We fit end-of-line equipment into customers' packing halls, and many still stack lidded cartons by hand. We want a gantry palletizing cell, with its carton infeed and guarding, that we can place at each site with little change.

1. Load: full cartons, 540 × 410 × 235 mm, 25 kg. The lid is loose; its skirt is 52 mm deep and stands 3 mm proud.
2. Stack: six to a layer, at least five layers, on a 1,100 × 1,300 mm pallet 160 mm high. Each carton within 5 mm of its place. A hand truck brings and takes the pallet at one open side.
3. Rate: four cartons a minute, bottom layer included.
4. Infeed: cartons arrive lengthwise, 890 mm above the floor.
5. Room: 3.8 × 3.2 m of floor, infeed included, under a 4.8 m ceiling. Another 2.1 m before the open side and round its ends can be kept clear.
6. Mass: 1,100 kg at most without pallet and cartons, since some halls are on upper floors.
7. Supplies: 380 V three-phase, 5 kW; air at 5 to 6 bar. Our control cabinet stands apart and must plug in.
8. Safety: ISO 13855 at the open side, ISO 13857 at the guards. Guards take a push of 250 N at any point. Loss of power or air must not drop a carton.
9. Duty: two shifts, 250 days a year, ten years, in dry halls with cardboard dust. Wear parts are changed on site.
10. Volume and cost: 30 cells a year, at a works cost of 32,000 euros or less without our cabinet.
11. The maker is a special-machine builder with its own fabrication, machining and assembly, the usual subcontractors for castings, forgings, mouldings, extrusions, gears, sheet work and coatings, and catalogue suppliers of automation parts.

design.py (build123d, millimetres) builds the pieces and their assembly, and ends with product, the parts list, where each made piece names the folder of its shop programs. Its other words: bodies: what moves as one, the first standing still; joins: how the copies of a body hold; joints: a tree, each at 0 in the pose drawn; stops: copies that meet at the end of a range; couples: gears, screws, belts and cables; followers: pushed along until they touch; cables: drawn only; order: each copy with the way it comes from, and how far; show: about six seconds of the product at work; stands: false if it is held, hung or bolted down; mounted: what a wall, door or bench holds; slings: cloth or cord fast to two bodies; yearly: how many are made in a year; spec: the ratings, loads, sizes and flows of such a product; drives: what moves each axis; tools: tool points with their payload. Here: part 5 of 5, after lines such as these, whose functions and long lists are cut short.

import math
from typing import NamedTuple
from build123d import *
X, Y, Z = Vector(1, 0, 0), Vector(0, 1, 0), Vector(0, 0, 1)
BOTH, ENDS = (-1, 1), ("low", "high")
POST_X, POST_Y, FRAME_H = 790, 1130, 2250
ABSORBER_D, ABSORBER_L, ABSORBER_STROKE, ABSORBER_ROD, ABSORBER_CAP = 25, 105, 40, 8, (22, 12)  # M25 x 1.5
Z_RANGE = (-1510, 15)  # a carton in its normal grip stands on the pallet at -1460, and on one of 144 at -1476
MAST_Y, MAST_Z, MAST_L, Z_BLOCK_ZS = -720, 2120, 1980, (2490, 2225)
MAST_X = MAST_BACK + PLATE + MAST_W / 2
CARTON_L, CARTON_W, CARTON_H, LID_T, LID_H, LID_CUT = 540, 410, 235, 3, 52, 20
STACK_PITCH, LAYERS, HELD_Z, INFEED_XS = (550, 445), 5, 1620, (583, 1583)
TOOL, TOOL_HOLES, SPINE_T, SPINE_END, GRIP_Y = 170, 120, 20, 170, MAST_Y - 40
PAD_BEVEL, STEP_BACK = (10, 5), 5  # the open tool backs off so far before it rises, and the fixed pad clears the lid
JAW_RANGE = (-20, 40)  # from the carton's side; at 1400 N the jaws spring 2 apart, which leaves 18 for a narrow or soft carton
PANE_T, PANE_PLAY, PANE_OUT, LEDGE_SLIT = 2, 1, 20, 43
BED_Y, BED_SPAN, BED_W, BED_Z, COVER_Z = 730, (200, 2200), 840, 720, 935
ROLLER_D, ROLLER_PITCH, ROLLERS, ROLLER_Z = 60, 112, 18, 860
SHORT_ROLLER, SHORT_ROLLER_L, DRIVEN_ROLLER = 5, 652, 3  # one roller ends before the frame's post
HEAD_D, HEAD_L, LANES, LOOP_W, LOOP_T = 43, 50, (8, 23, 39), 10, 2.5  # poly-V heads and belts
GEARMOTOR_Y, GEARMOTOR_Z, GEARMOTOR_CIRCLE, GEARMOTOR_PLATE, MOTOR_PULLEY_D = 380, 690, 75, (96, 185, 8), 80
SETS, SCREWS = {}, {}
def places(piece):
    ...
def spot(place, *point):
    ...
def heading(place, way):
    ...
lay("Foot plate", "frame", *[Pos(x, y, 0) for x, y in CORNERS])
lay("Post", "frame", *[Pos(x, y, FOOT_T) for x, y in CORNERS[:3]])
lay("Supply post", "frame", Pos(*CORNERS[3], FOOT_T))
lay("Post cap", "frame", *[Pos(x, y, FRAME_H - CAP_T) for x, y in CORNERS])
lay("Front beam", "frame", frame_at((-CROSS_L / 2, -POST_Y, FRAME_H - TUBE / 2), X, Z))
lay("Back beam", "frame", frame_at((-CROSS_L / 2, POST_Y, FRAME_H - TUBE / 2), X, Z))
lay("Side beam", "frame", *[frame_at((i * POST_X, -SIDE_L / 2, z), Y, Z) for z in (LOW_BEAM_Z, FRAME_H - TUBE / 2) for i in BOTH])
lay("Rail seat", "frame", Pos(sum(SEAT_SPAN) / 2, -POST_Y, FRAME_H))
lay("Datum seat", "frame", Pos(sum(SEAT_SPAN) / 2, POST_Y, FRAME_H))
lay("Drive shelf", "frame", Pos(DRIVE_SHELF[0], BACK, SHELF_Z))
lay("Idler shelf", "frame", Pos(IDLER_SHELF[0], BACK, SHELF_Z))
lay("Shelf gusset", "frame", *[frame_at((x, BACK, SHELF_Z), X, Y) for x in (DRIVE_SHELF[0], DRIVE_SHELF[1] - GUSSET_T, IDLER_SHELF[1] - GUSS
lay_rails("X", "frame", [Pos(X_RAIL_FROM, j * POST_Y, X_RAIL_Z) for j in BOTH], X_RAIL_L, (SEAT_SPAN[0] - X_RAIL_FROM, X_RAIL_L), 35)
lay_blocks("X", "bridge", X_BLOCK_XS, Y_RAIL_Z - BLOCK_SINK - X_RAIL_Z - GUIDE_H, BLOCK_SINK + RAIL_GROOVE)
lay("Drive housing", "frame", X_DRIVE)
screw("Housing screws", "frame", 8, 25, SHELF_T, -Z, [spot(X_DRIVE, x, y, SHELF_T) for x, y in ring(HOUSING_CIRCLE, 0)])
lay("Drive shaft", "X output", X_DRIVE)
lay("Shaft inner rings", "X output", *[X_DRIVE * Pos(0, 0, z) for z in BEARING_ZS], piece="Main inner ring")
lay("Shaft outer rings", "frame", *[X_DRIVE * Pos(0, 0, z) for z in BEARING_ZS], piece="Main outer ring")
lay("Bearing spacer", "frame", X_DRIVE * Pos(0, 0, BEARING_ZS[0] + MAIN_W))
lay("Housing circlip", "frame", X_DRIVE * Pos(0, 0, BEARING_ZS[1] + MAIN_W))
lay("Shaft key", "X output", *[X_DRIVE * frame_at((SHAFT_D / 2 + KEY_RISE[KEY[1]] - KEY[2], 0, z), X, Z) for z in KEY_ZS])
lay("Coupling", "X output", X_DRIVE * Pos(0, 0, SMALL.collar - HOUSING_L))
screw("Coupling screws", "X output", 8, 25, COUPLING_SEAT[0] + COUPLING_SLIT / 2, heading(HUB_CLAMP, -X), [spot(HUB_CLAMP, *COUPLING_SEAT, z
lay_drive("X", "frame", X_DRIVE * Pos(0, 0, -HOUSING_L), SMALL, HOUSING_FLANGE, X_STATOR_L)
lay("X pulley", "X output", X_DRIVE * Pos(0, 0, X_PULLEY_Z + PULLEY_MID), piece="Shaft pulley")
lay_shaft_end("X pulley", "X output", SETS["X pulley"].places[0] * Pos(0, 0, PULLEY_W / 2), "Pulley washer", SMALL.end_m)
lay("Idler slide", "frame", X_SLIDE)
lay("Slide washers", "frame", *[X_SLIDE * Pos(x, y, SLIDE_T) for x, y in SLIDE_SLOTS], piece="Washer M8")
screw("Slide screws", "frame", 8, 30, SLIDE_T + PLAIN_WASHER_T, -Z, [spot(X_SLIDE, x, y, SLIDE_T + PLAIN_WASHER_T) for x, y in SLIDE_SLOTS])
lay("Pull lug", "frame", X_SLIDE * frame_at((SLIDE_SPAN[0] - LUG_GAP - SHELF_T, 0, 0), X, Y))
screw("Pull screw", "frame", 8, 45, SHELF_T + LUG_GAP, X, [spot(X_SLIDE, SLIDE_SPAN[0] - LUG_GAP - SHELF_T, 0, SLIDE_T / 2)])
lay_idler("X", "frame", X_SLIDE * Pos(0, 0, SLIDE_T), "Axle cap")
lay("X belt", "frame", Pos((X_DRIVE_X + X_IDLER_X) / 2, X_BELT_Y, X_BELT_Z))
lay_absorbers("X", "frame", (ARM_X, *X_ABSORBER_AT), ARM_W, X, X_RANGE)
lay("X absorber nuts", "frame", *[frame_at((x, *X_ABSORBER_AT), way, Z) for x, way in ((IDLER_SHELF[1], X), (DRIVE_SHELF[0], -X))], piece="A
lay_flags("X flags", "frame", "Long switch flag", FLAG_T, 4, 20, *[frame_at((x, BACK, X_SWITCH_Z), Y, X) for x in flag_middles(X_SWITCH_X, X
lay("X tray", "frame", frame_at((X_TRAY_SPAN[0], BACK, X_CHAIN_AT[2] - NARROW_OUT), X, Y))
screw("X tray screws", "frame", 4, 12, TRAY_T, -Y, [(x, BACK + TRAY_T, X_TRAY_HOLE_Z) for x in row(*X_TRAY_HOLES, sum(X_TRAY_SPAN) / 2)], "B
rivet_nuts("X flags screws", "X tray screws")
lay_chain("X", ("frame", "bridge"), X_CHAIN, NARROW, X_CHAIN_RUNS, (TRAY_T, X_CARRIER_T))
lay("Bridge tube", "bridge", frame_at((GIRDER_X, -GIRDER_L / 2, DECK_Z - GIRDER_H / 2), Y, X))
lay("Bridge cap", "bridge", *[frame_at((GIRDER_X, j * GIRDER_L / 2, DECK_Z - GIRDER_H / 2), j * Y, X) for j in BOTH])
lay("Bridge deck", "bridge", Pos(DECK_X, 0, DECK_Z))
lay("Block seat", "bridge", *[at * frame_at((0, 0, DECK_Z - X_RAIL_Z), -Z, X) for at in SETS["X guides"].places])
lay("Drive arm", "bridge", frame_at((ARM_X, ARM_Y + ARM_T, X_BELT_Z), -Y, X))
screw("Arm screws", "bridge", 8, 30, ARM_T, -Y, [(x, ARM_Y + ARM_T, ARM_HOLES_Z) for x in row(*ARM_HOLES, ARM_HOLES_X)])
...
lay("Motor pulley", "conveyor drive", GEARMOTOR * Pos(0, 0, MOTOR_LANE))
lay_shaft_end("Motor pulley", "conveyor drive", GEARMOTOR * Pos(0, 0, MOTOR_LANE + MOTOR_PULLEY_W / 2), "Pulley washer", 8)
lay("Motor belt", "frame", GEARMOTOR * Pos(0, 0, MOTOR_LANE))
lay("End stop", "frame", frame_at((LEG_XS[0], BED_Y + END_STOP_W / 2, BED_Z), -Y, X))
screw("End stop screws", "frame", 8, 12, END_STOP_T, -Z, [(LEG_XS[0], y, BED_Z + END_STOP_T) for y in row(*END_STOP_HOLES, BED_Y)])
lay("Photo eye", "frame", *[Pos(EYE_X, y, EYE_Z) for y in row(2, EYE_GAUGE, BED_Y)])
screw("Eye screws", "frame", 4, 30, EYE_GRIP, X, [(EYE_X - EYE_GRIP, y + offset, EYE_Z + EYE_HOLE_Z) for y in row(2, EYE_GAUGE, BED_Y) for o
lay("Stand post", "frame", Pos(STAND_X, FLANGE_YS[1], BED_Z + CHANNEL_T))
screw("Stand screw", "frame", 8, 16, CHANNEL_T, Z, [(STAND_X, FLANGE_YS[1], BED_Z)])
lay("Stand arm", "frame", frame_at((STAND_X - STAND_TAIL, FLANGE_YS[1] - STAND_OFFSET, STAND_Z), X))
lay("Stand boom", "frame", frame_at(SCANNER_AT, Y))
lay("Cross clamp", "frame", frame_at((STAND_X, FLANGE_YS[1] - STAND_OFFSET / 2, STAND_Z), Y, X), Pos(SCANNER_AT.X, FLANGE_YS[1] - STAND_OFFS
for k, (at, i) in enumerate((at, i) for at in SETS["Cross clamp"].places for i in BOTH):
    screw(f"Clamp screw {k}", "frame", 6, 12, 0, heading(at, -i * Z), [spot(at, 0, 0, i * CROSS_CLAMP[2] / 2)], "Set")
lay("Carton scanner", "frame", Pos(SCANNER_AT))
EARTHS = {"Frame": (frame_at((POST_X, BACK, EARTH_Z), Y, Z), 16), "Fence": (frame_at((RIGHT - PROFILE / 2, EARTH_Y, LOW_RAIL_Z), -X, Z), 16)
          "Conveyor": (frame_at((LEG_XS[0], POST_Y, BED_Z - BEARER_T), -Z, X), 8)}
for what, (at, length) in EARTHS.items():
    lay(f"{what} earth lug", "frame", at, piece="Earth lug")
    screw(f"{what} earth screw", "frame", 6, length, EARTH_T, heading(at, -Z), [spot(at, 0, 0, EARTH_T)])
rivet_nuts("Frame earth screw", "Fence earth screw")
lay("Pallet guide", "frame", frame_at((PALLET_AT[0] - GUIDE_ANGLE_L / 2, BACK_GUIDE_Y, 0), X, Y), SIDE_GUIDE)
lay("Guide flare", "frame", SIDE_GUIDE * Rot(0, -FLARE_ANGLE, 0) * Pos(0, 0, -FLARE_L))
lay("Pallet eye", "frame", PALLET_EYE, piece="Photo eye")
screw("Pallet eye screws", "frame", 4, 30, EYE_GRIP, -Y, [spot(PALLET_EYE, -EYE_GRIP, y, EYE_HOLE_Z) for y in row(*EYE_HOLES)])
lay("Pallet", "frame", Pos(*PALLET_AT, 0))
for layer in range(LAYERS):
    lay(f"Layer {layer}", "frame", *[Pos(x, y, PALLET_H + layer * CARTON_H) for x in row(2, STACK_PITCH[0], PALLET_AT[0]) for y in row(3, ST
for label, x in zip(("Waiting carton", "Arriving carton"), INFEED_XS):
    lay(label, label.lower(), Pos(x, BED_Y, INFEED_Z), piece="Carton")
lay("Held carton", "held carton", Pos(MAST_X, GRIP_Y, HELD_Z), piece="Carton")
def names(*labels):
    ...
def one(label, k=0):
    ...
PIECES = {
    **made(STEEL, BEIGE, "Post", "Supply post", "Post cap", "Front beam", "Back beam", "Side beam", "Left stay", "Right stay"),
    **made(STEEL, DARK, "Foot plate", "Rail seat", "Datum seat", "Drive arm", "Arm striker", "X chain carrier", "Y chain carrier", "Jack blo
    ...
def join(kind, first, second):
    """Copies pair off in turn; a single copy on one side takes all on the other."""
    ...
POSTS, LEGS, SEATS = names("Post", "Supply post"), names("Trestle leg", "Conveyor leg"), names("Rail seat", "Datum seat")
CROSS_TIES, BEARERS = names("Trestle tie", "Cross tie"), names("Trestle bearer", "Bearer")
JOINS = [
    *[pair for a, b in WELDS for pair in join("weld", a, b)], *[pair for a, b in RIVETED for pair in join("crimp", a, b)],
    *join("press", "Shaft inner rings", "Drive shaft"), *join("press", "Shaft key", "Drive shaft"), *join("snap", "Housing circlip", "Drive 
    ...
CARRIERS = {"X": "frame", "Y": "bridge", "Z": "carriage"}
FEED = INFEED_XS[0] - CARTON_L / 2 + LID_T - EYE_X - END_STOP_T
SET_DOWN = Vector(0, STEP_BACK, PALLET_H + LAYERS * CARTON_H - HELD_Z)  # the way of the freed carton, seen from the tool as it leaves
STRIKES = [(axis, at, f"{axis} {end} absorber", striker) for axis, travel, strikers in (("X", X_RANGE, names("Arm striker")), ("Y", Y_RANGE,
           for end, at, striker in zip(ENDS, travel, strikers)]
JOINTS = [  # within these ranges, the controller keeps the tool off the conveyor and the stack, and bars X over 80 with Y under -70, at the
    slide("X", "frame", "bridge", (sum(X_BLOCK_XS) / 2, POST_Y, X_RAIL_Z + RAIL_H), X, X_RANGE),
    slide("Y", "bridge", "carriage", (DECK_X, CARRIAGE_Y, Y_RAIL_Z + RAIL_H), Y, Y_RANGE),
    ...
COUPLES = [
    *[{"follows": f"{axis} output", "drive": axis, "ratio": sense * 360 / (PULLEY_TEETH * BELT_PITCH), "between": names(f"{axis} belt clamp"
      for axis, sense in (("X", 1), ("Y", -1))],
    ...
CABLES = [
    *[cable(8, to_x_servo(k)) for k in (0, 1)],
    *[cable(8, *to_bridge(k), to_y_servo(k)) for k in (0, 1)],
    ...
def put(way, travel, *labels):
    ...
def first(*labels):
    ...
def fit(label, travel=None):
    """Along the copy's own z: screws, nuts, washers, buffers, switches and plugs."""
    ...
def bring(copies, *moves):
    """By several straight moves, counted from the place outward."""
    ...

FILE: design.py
def inside_first(label, travel):
    """The copies on the pallet's side of the frame's post, those between post and fence, then the rest."""
    way, zones = heading(SETS[label].places[0], Z), [(at.position.X > POST_X) + (at.position.X > RIGHT) for at in SETS[label].places]
    return [bring([name for name, k in zip(names(label), zones) if k == zone], travel * way, *[-30 * X] * (zone == 1)) for zone in sorted(set(zones))]


def each(label, travel=20):
    return [put(heading(at, Z), travel, name) for at, name in zip(SETS[label].places, names(label))]


def group(name, *steps):
    return {"group": name, "steps": list(steps)}


def threaded(*labels):
    return {"put": names(*labels), "in_place": "threaded"}


def reducer_steps(axis, way):
    return [put(way, 120, *[f"{axis} reducer {part}" for part in ("case", "output", "sun")]), fit(f"{axis} reducer screws")]


def servo_steps(axis, way):
    parts = [f"{axis} servo {part}" for part in ("stator", "rotor", "brake", "encoder")]
    return [put(way, 80, *parts), fit(f"{axis} servo screws"), fit(f"{axis} plugs")]


def block_steps(label, way, travel):
    """The block that runs furthest goes on its rail first."""
    blocks = sorted(enumerate(SETS[f"{label}s"].places), key=lambda block: block[1].position.dot(way))
    return [put(way, travel, one(f"{label}s", k), one(f"{label} caps", k)) for k, _ in blocks]


def absorber_steps(axis, k):
    way = heading(SETS[f"{axis} absorbers"].places[k], Z)
    return [put(way, ABSORBER_L, one(f"{axis} absorbers", k), f"{axis} {ENDS[k]} absorber"), put(way, 160, one(f"{axis} absorber nuts", k))]


def y_rail_steps(k):
    screws = names("Y rail screws")
    return [put(Z, 80, one("Y rail", k)), put(Z, 45, *screws[k * len(screws) // 2:(k + 1) * len(screws) // 2])]


def idler_steps(axis, way):
    return [group(f"{axis} idler wheel", first(f"{axis} idler"), *[put(way, 60, one(f"{axis} idler inner rings", k), one(f"{axis} idler outer rings", k)) for k in (0, 1)],
                  fit(f"{axis} idler circlip")),
            fit(f"{axis} axle"), put(way, 60, f"@{axis} idler wheel"), fit(f"{axis} axle keeper"), fit(f"{axis} axle screw", 120)]


def chain_steps(axis):
    ends = [f"{axis} chain {end}" for end in ("fixed", "moving")]
    return [*[step for end in ends for step in (fit(f"{end} end", 40), fit(f"{end} screws"))], put(heading(SETS[f"{axis} cable chain"].places[0], -X), 80, f"{axis} cable chain")]


def jaw_steps(which, way):
    return [group(f"{which} jaw", first(f"{which} comb"), put(-way, 30, f"{which} plate", *["Jaw socket"] * (which == "Moving")), put(-way, 30, f"{which} pad")),
            put(way, 60, f"@{which} jaw"), fit(f"{which} jaw screws")]


def ledge_step(k):
    return put(heading(places("Scanner ledge")[k], X), 40, one("Scanner ledge", k))


def panel_steps(side, way, *fittings):
    along, short = PANELS[side][2], side == "Right"
    return [group(f"{side} panel", first(f"{side} low rail"), *[put(Z, 80, "Stub bar")] * short, put(-along, 60, f"{side} first post"), put(along, 60, f"{side} last post"),
                  put(-Z, 30, f"{side} shoes"), put(way, 80, f"{side} mid rail"), *[put(Z, 400, "Hanging bar"), put(Z, 80, "Upper bar")] * short,
                  put(Z, 1300, f"{side} bars"), put(Z, 80, f"{side} top rail"), *fittings,
                  put(way, PANE_OUT, *[label for label, (panel, *_) in PANES.items() if panel == side])),
            put(way, 400, f"@{side} panel")]


ORDER = [
    # frame and X rails
    first("Foot plate"), put(Z, 100, "Post", "Supply post"), put(-X, 200, *names("Side beam")[::2]), put(X, 200, *names("Side beam")[1::2]),
    group("front runway", first("Front beam"), put(Z, 50, "Rail seat")), group("back runway", first("Back beam"), put(Z, 50, "Datum seat")),
    put(Z, 30, "Post cap"), put(Z, 200, "@front runway"), put(Z, 200, "@back runway"), put(Y, 50, "Drive shelf", "Idler shelf"), put(-Z, 80, "Shelf gusset"),
    put(Z, 50, "Pull lug", "Left stay", "Right stay"), put(Y, 20, "X flags nuts", "X tray nuts", "Box nuts", "Duct nuts", "Frame earth nut"),
    put(Z, 80, "X rail"), fit("X rail screws"), *block_steps("X guide", -X, 1300), put(Y, 30, "X flags"), fit("X flags screws"), *absorber_steps("X", 0), *absorber_steps("X", 1),
    fit("Air unit nuts"), fit("Air service unit", 40), fit("Air unit screws"),
    put(Y, 50, "X tray"), fit("X tray screws"), put(Y, 50, "Connector box"), fit("Box screws"), put(Y, 50, "Cable duct"), fit("Duct screws"),
    # X drive
    group("pulley shaft", first("Drive shaft"), put(-Z, 120, one("Shaft inner rings"), one("Shaft outer rings")), put(Z, 180, "Bearing spacer"),
          put(Z, 120, one("Shaft inner rings", 1), one("Shaft outer rings", 1)), fit("Shaft key")),
    group("X drive", first("Drive housing"), put(Z, 180, "@pulley shaft"), fit("Housing circlip", 100), put(-Z, 110, "Coupling"), *reducer_steps("X", -Z),
          fit("Coupling screws", 90), *servo_steps("X", -Z)),
    bring(["@X drive"], -140 * Z, 300 * Y), fit("Housing screws"), fit("X pulley", 70), fit("X pulley washer"), fit("X pulley screw"),
    fit("Idler slide"), fit("Slide washers"), fit("Slide screws"), fit("Pull screw"), *idler_steps("X", Z),
    # bridge
    group("bridge", first("Bridge tube"), *each("Bridge cap"), put(Z, 40, "Bridge deck"), put(-Z, 100, "Block seat"), put(-X, 40, "Y tray"), fit("Y tray screws")),
    put(Z, 300, "@bridge"), fit("X guide screws"), group("arm", first("Drive arm"), put(Y, 40, "X chain carrier", "Arm striker")), put(Y, 200, "@arm"), fit("Arm screws"),
    fit("X switches"), fit("X switch nuts", 60), threaded("X belt"), put(Y, 30, "X belt clamp"), fit("X clamp screws"),
    *chain_steps("X"), *y_rail_steps(1), put(Z, 40, "Y flags"), fit("Y flags screws"),
    *[step for k, end in enumerate(ENDS) for step in (group(f"{end} Y stop", first(one("Absorber holder", k)), *absorber_steps("Y", k)), put(Z, 80, f"@{end} Y stop"))], fit("Holder screws"),
    # Y drive
    group("motor mount", first("Motor mount foot"), put(Z, 40, "Motor mount plate"), put(Z, 40, "Motor mount cheek"), put(-Z, 40, "Motor mount toe")),
    put(Z, 100, "@motor mount"), fit("Mount screws"), *reducer_steps("Y", X), *servo_steps("Y", X), fit("Y pulley", 60), fit("Y pulley washer"), fit("Y pulley screw"),
    *y_rail_steps(0), *block_steps("Y guide", -Y, 620), group("Y idler", first("Idler angle"), *idler_steps("Y", X)), put(Z, 40, "Jack block"), fit("Jack block screws"), put(Z, 100, "@Y idler"),
    fit("Angle washers"), fit("Angle screws"), fit("Jack screw"), threaded("Y belt"), fit("Bridge hub"), fit("Bridge hub screws"),
    # carriage
    group("carriage", first("Carriage plate"), put(X, 40, "Dowel"), put(Z, 40, "Front rib", "Back rib"), fit("Rib screws"), put(-Z, 40, "Apron rib"), fit("Apron rib screws"),
          put(X, 40, "Upright"), fit("Upright screws"), fit("Apron screws"),
          put(X, 40, "Outrigger", "Buffer knee"), fit("Outrigger screws"), fit("Knee screws"), *each("Z buffers"), fit("Long grommet", 40)),
    put(Z, 20, "Y belt clamp"), put(Z, 20, "Clamp spacer"), bring(["@carriage"], 22 * Z, 400 * X, 450 * Z), fit("Y guide screws"), put(Y, 250, "Clamp presser"), fit("Y clamp screws"),
    put(Y, 250, "Carriage striker"), fit("Striker screws"), fit("Y switches", 70), fit("Y switch nuts", 30),
    fit("Chain spacer"), put(Z, 30, "Y chain carrier"), fit("Y carrier screws"), *chain_steps("Y"),
    *reducer_steps("Z", -X), *servo_steps("Z", -X),
    # mast
    group("mast", first("Mast plate"), put(Y, 40, "Mast lug"), put(X, 40, "Mast tube"), put(-Z, 40, "Tool flange"), put(Y, 40, "Chain hanger"), fit("Mast cap"), *each("Grommet"),
          put(-Z, 40, "Flange dowels"), put(-X, 80, "Z rail"), fit("Z rail screws"),
          put(-X, 60, "Rack bar"), put(-X, 60, "Rack"), fit("Rack screws"), put(-X, 20, "Z flags"), fit("Z flags screws"), *block_steps("Z guide", Z, MAST_L)),
    put(X, 200, "@mast"), put(-X, 45, *names("Z guide screws")[:8]), bring(names("Z guide screws")[8:], -45 * X, -400 * Z),
    fit("Pinion", 100), fit("Pinion washer"), fit("Pinion screw"), fit("Z switches", 45), fit("Z switch nuts", 45), fit("Carriage hub"), fit("Carriage hub screws"),
    put(X, 60, "Chain tongue"), fit("Tongue screws"), *chain_steps("Z"),
    # gripper
    put(-Z, 40, "Gripper spine"), fit("Spine screws"), fit("Gripper hub"), fit("Gripper hub screws"), bring(names("Solenoid valve"), 10 * Z, 150 * X), bring(names("Valve screws"), 45 * Z, 250 * Y),
    group("front guide", first("Guide block front"), put(Y, 60, *names("Ball bushing")[:2])),
    group("cylinder", first("Cylinder block"), put(Y, 60, *names("Ball bushing")[2:]), put(-Y, 90, "Cylinder barrel", "Cylinder piston"), fit("Cylinder screws")),
    group("clamp frame", first(one("Gripper side")), put(X, 40, "Jaw block"), put(X, 40, "@front guide"), put(X, 40, "@cylinder"), fit("Left block screws"),
          put(X, 40, one("Gripper side", 1)), fit("Right block screws"), put(Y, 400, "Jaw rod")),
    put(-Z, 100, "@clamp frame"), fit("Left side screws"), fit("Right side screws"), *jaw_steps("Fixed", -Y), *jaw_steps("Moving", Y),
    # fence
    *panel_steps("Left", -X, ledge_step(0), put(-Z, 20, one("Stay nuts")), fit("Stop button nuts")),
    *panel_steps("Right", X, ledge_step(1), put(-Z, 20, one("Stay nuts", 1)), fit("Fence earth nut"), fit("Stub plugs")), *[bring([name], -25 * Z, 45 * way, -300 * Y) for name, way in zip(names("Stay screws"), (X, -X))],
    # conveyor
    group("table", first(LEGS[2]), put(Y, 40, CROSS_TIES[1]), put(Y, 40, LEGS[3]), put(X, 40, "Long tie"), put(X, 40, *LEGS[4:]), put(X, 100, CROSS_TIES[2]), put(-X, 40, "Inner tie"),
          put(-X, 30, "Tie plugs"), put(Z, 30, "Bearer", "Roller lug", "Gearmotor plate"), put(-Z, 30, *names("Leg plugs")[2:]),
          put(-Z, 30, *names("Foot nuts")[2:]), put(-Z, 80, *names("Levelling foot")[2:])),
    group("trestle", first("Trestle tie"), put(-X, 100, *LEGS[:2]), put(Z, 30, "Trestle bearer"), put(-Z, 30, *names("Leg plugs")[:2]),
          put(-Z, 30, *names("Foot nuts")[:2]), put(-Z, 80, *names("Levelling foot")[:2]), put(Z, 30, "End stop"), fit("End stop screws")),
    put(X, 700, "@table"), put(-X, 300, "@trestle"), fit("Tie bolts"),
    bring(names("Gearmotor case", "Gearmotor shaft"), 100 * Y, 500 * Z, -400 * X), fit("Gearmotor screws"), fit("Motor pulley", 40), fit("Motor pulley washer"), fit("Motor pulley screw"),
    bring(names("Near keeper", "Far keeper"), 20 * Z, 150 * X), group("near side", first("Near channel"), put(Y, 40, "Belt guard")),
    put(X, 2000, "@near side"), put(X, 2000, "Far channel"), put(-X, 600, "Far inner channel"), fit("Channel bolts"), fit("Channel nuts"), bring(names("Keeper bolts"), -25 * Z, 20 * Y, 1400 * X), *each("Keeper nuts"),
    *inside_first("Cover nuts", 120),
    *[put(X, BED_SPAN[1] + ROLLER_D - x, f"Axle {k}", f"Roller {k}") if k > SHORT_ROLLER else bring(names(f"Axle {k}", f"Roller {k}"), 250 * Z, -300 * X) for k, x in enumerate(ROLLER_XS)],
    threaded("Roller belt", "Motor belt"), fit("Near axle screws"), *inside_first("Far axle screws", 25), bring(names("Lug screw"), 25 * Y, 250 * Z, -300 * X),
    bring(names("Far inner cover"), 320 * Z, -400 * X, -400 * Y), *[bring(names(label), 3 * Z, 2100 * X) for label in BED_SIDES if "cover" in label and label != "Far inner cover"],
    *inside_first("Cover screws", 120),
    put(-X, 30, "Photo eye"), fit("Eye screws"), put(Z, 240, "Stand post"), fit("Stand screw"), put(Z, 120, one("Cross clamp")), put(X, 100, "Stand arm"), put(X, 80, one("Cross clamp", 1)),
    put(-Y, 120, "Stand boom"), *[fit(f"Clamp screw {k}") for k in range(4)], put(-Y, 30, "Carton scanner"),
    # guards, and the load
    *panel_steps("Back", Y), fit("Fence bolts"), fit("Fence nuts", 70), put(-Y, 80, "Left curtain", "Right curtain"), fit("Left curtain screws"), fit("Right curtain screws"),
    *[bring([name], 20 * Z, 200 * heading(at, X)) for name, at in zip(names("Safety scanner"), places("Safety scanner"))], fit("Scanner screws"),
    put(-X, 30, "Stop button box", "Stop button head"), fit("Stop button screws"), *[fit(f"{what} earth {part}") for what in EARTHS for part in ("lug", "screw")],
    group("back guide", first(one("Pallet guide")), put(Y, 80, "Pallet eye"), fit("Pallet eye screws")), group("side guide", first(one("Pallet guide", 1)), put(-Y, 40, "Guide flare")),
    put(Z, 80, "@back guide"), put(Z, 80, "@side guide"), put(-Y, 1500, "Pallet"),
    *[put(Z, 30, f"Layer {layer}") for layer in range(LAYERS)], bring(names("Waiting carton"), 5 * Z, 2000 * X), put(Z, 60, "Arriving carton"), put(-X, 600, "Held carton"),
]

HELD = SETS["Held carton"].places[0].position
PICK, DROP = SETS["Waiting carton"].places[0].position - FEED * X - HELD, spot(SETS[f"Layer {LAYERS - 1}"].places[0], 0, 0, CARTON_H) - HELD
product = {
    "name": "Gantry carton palletizer",
    "yearly": 30,
    "pieces": PIECES,
    "bodies": {body: [name for c in SETS.values() if c.body == body for name in c.names] for body in dict.fromkeys(c.body for c in SETS.values())},
    "joins": JOINS + [pair for layer in range(LAYERS) for pair in join("rests", f"Layer {layer}", f"Layer {layer - 1}" if layer else "Pallet")],
    "joints": JOINTS,
    "stops": [*[{"joint": axis, "at": at, "between": [striker, one(rod)]} for axis, at, rod, striker in STRIKES],
              *[{"joint": "Z", "at": at, "between": [one("Mast lug", k), one("Z buffers", k)]} for k, at in enumerate(Z_RANGE)]],
    "followers": [{"joint": rod, "between": [one(rod), striker], "toward": 1} for _, _, rod, striker in STRIKES],
    "couples": COUPLES,
    "drives": [  # rated: motor torque x ratio x 0.95 / pitch radius; the drives limit the peaks to what belts and rack bear
        {"joint": "X", "by": names("X servo stator", "X servo rotor"), "rated": 945, "peak": 1770, "speed": 1000, "brake": True},  # the brake holds 1250
        {"joint": "Y", "by": names("Y servo stator", "Y servo rotor"), "rated": 590, "peak": 1335, "speed": 1200, "brake": True},  # 750 W at 3600 rpm; the brake holds 1000
        {"joint": "Z", "by": names("Z servo stator", "Z servo rotor"), "rated": 1770, "peak": 4200, "speed": 800, "brake": True},  # the brake holds 3900
        {"joint": "jaw", "by": names("Cylinder barrel", "Cylinder piston"), "rated": 1400, "peak": 1700, "speed": 200},  # at 5 and 6 bar
        {"joint": "conveyor drive", "by": names("Gearmotor case", "Gearmotor shaft"), "rated": 40, "peak": 70, "speed": 336},
    ],
    "tools": [{"on": one("Gripper spine"), "at": [MAST_X, GRIP_Y, HELD_Z + CARTON_H / 2], "payload_kg": 25}],
    "slings": [[one(f"{axis} cable chain"), on, moves] for (axis, on), moves in zip(CARRIERS.items(), ("bridge", "carriage", "mast"))],
    "cables": CABLES,
    "order": ORDER,
    "show": [
        {"move": {"X": PICK.X, "Y": PICK.Y, "Z": PICK.Z / 3}, "seconds": 1.5},
        {"move": {"Z": 0}, "seconds": 0.6},
        {"move": {"X": DROP.X, "Y": DROP.Y}, "seconds": 1.8},
        {"move": {"Z": DROP.Z}, "seconds": 0.8},
        {"move": {"jaw": JAW_RANGE[1]}, "seconds": 0.3},  # rows are laid from front to back, so the jaw always opens into free room
        {"move": {"Y": DROP.Y - STEP_BACK}, "seconds": 0.2},
        {"move": {"Z": 0, "set down": SET_DOWN.length, "to the stop": FEED, "infeed": FEED, "conveyor drive": math.degrees(2 * FEED / ROLLER_D) * HEAD_D / MOTOR_PULLEY_D}, "seconds": 1.4},
    ],
    "stands": False,
    "mounted": names("Foot plate", "Left shoes", "Right shoes", "Back shoes", "Levelling foot", "Pallet guide", "Pallet"),  # anchored; levelling feet and pallet only stand on the floor
    "spec": {"grams": 973000, "volts": 380, "watts": 5000},
}
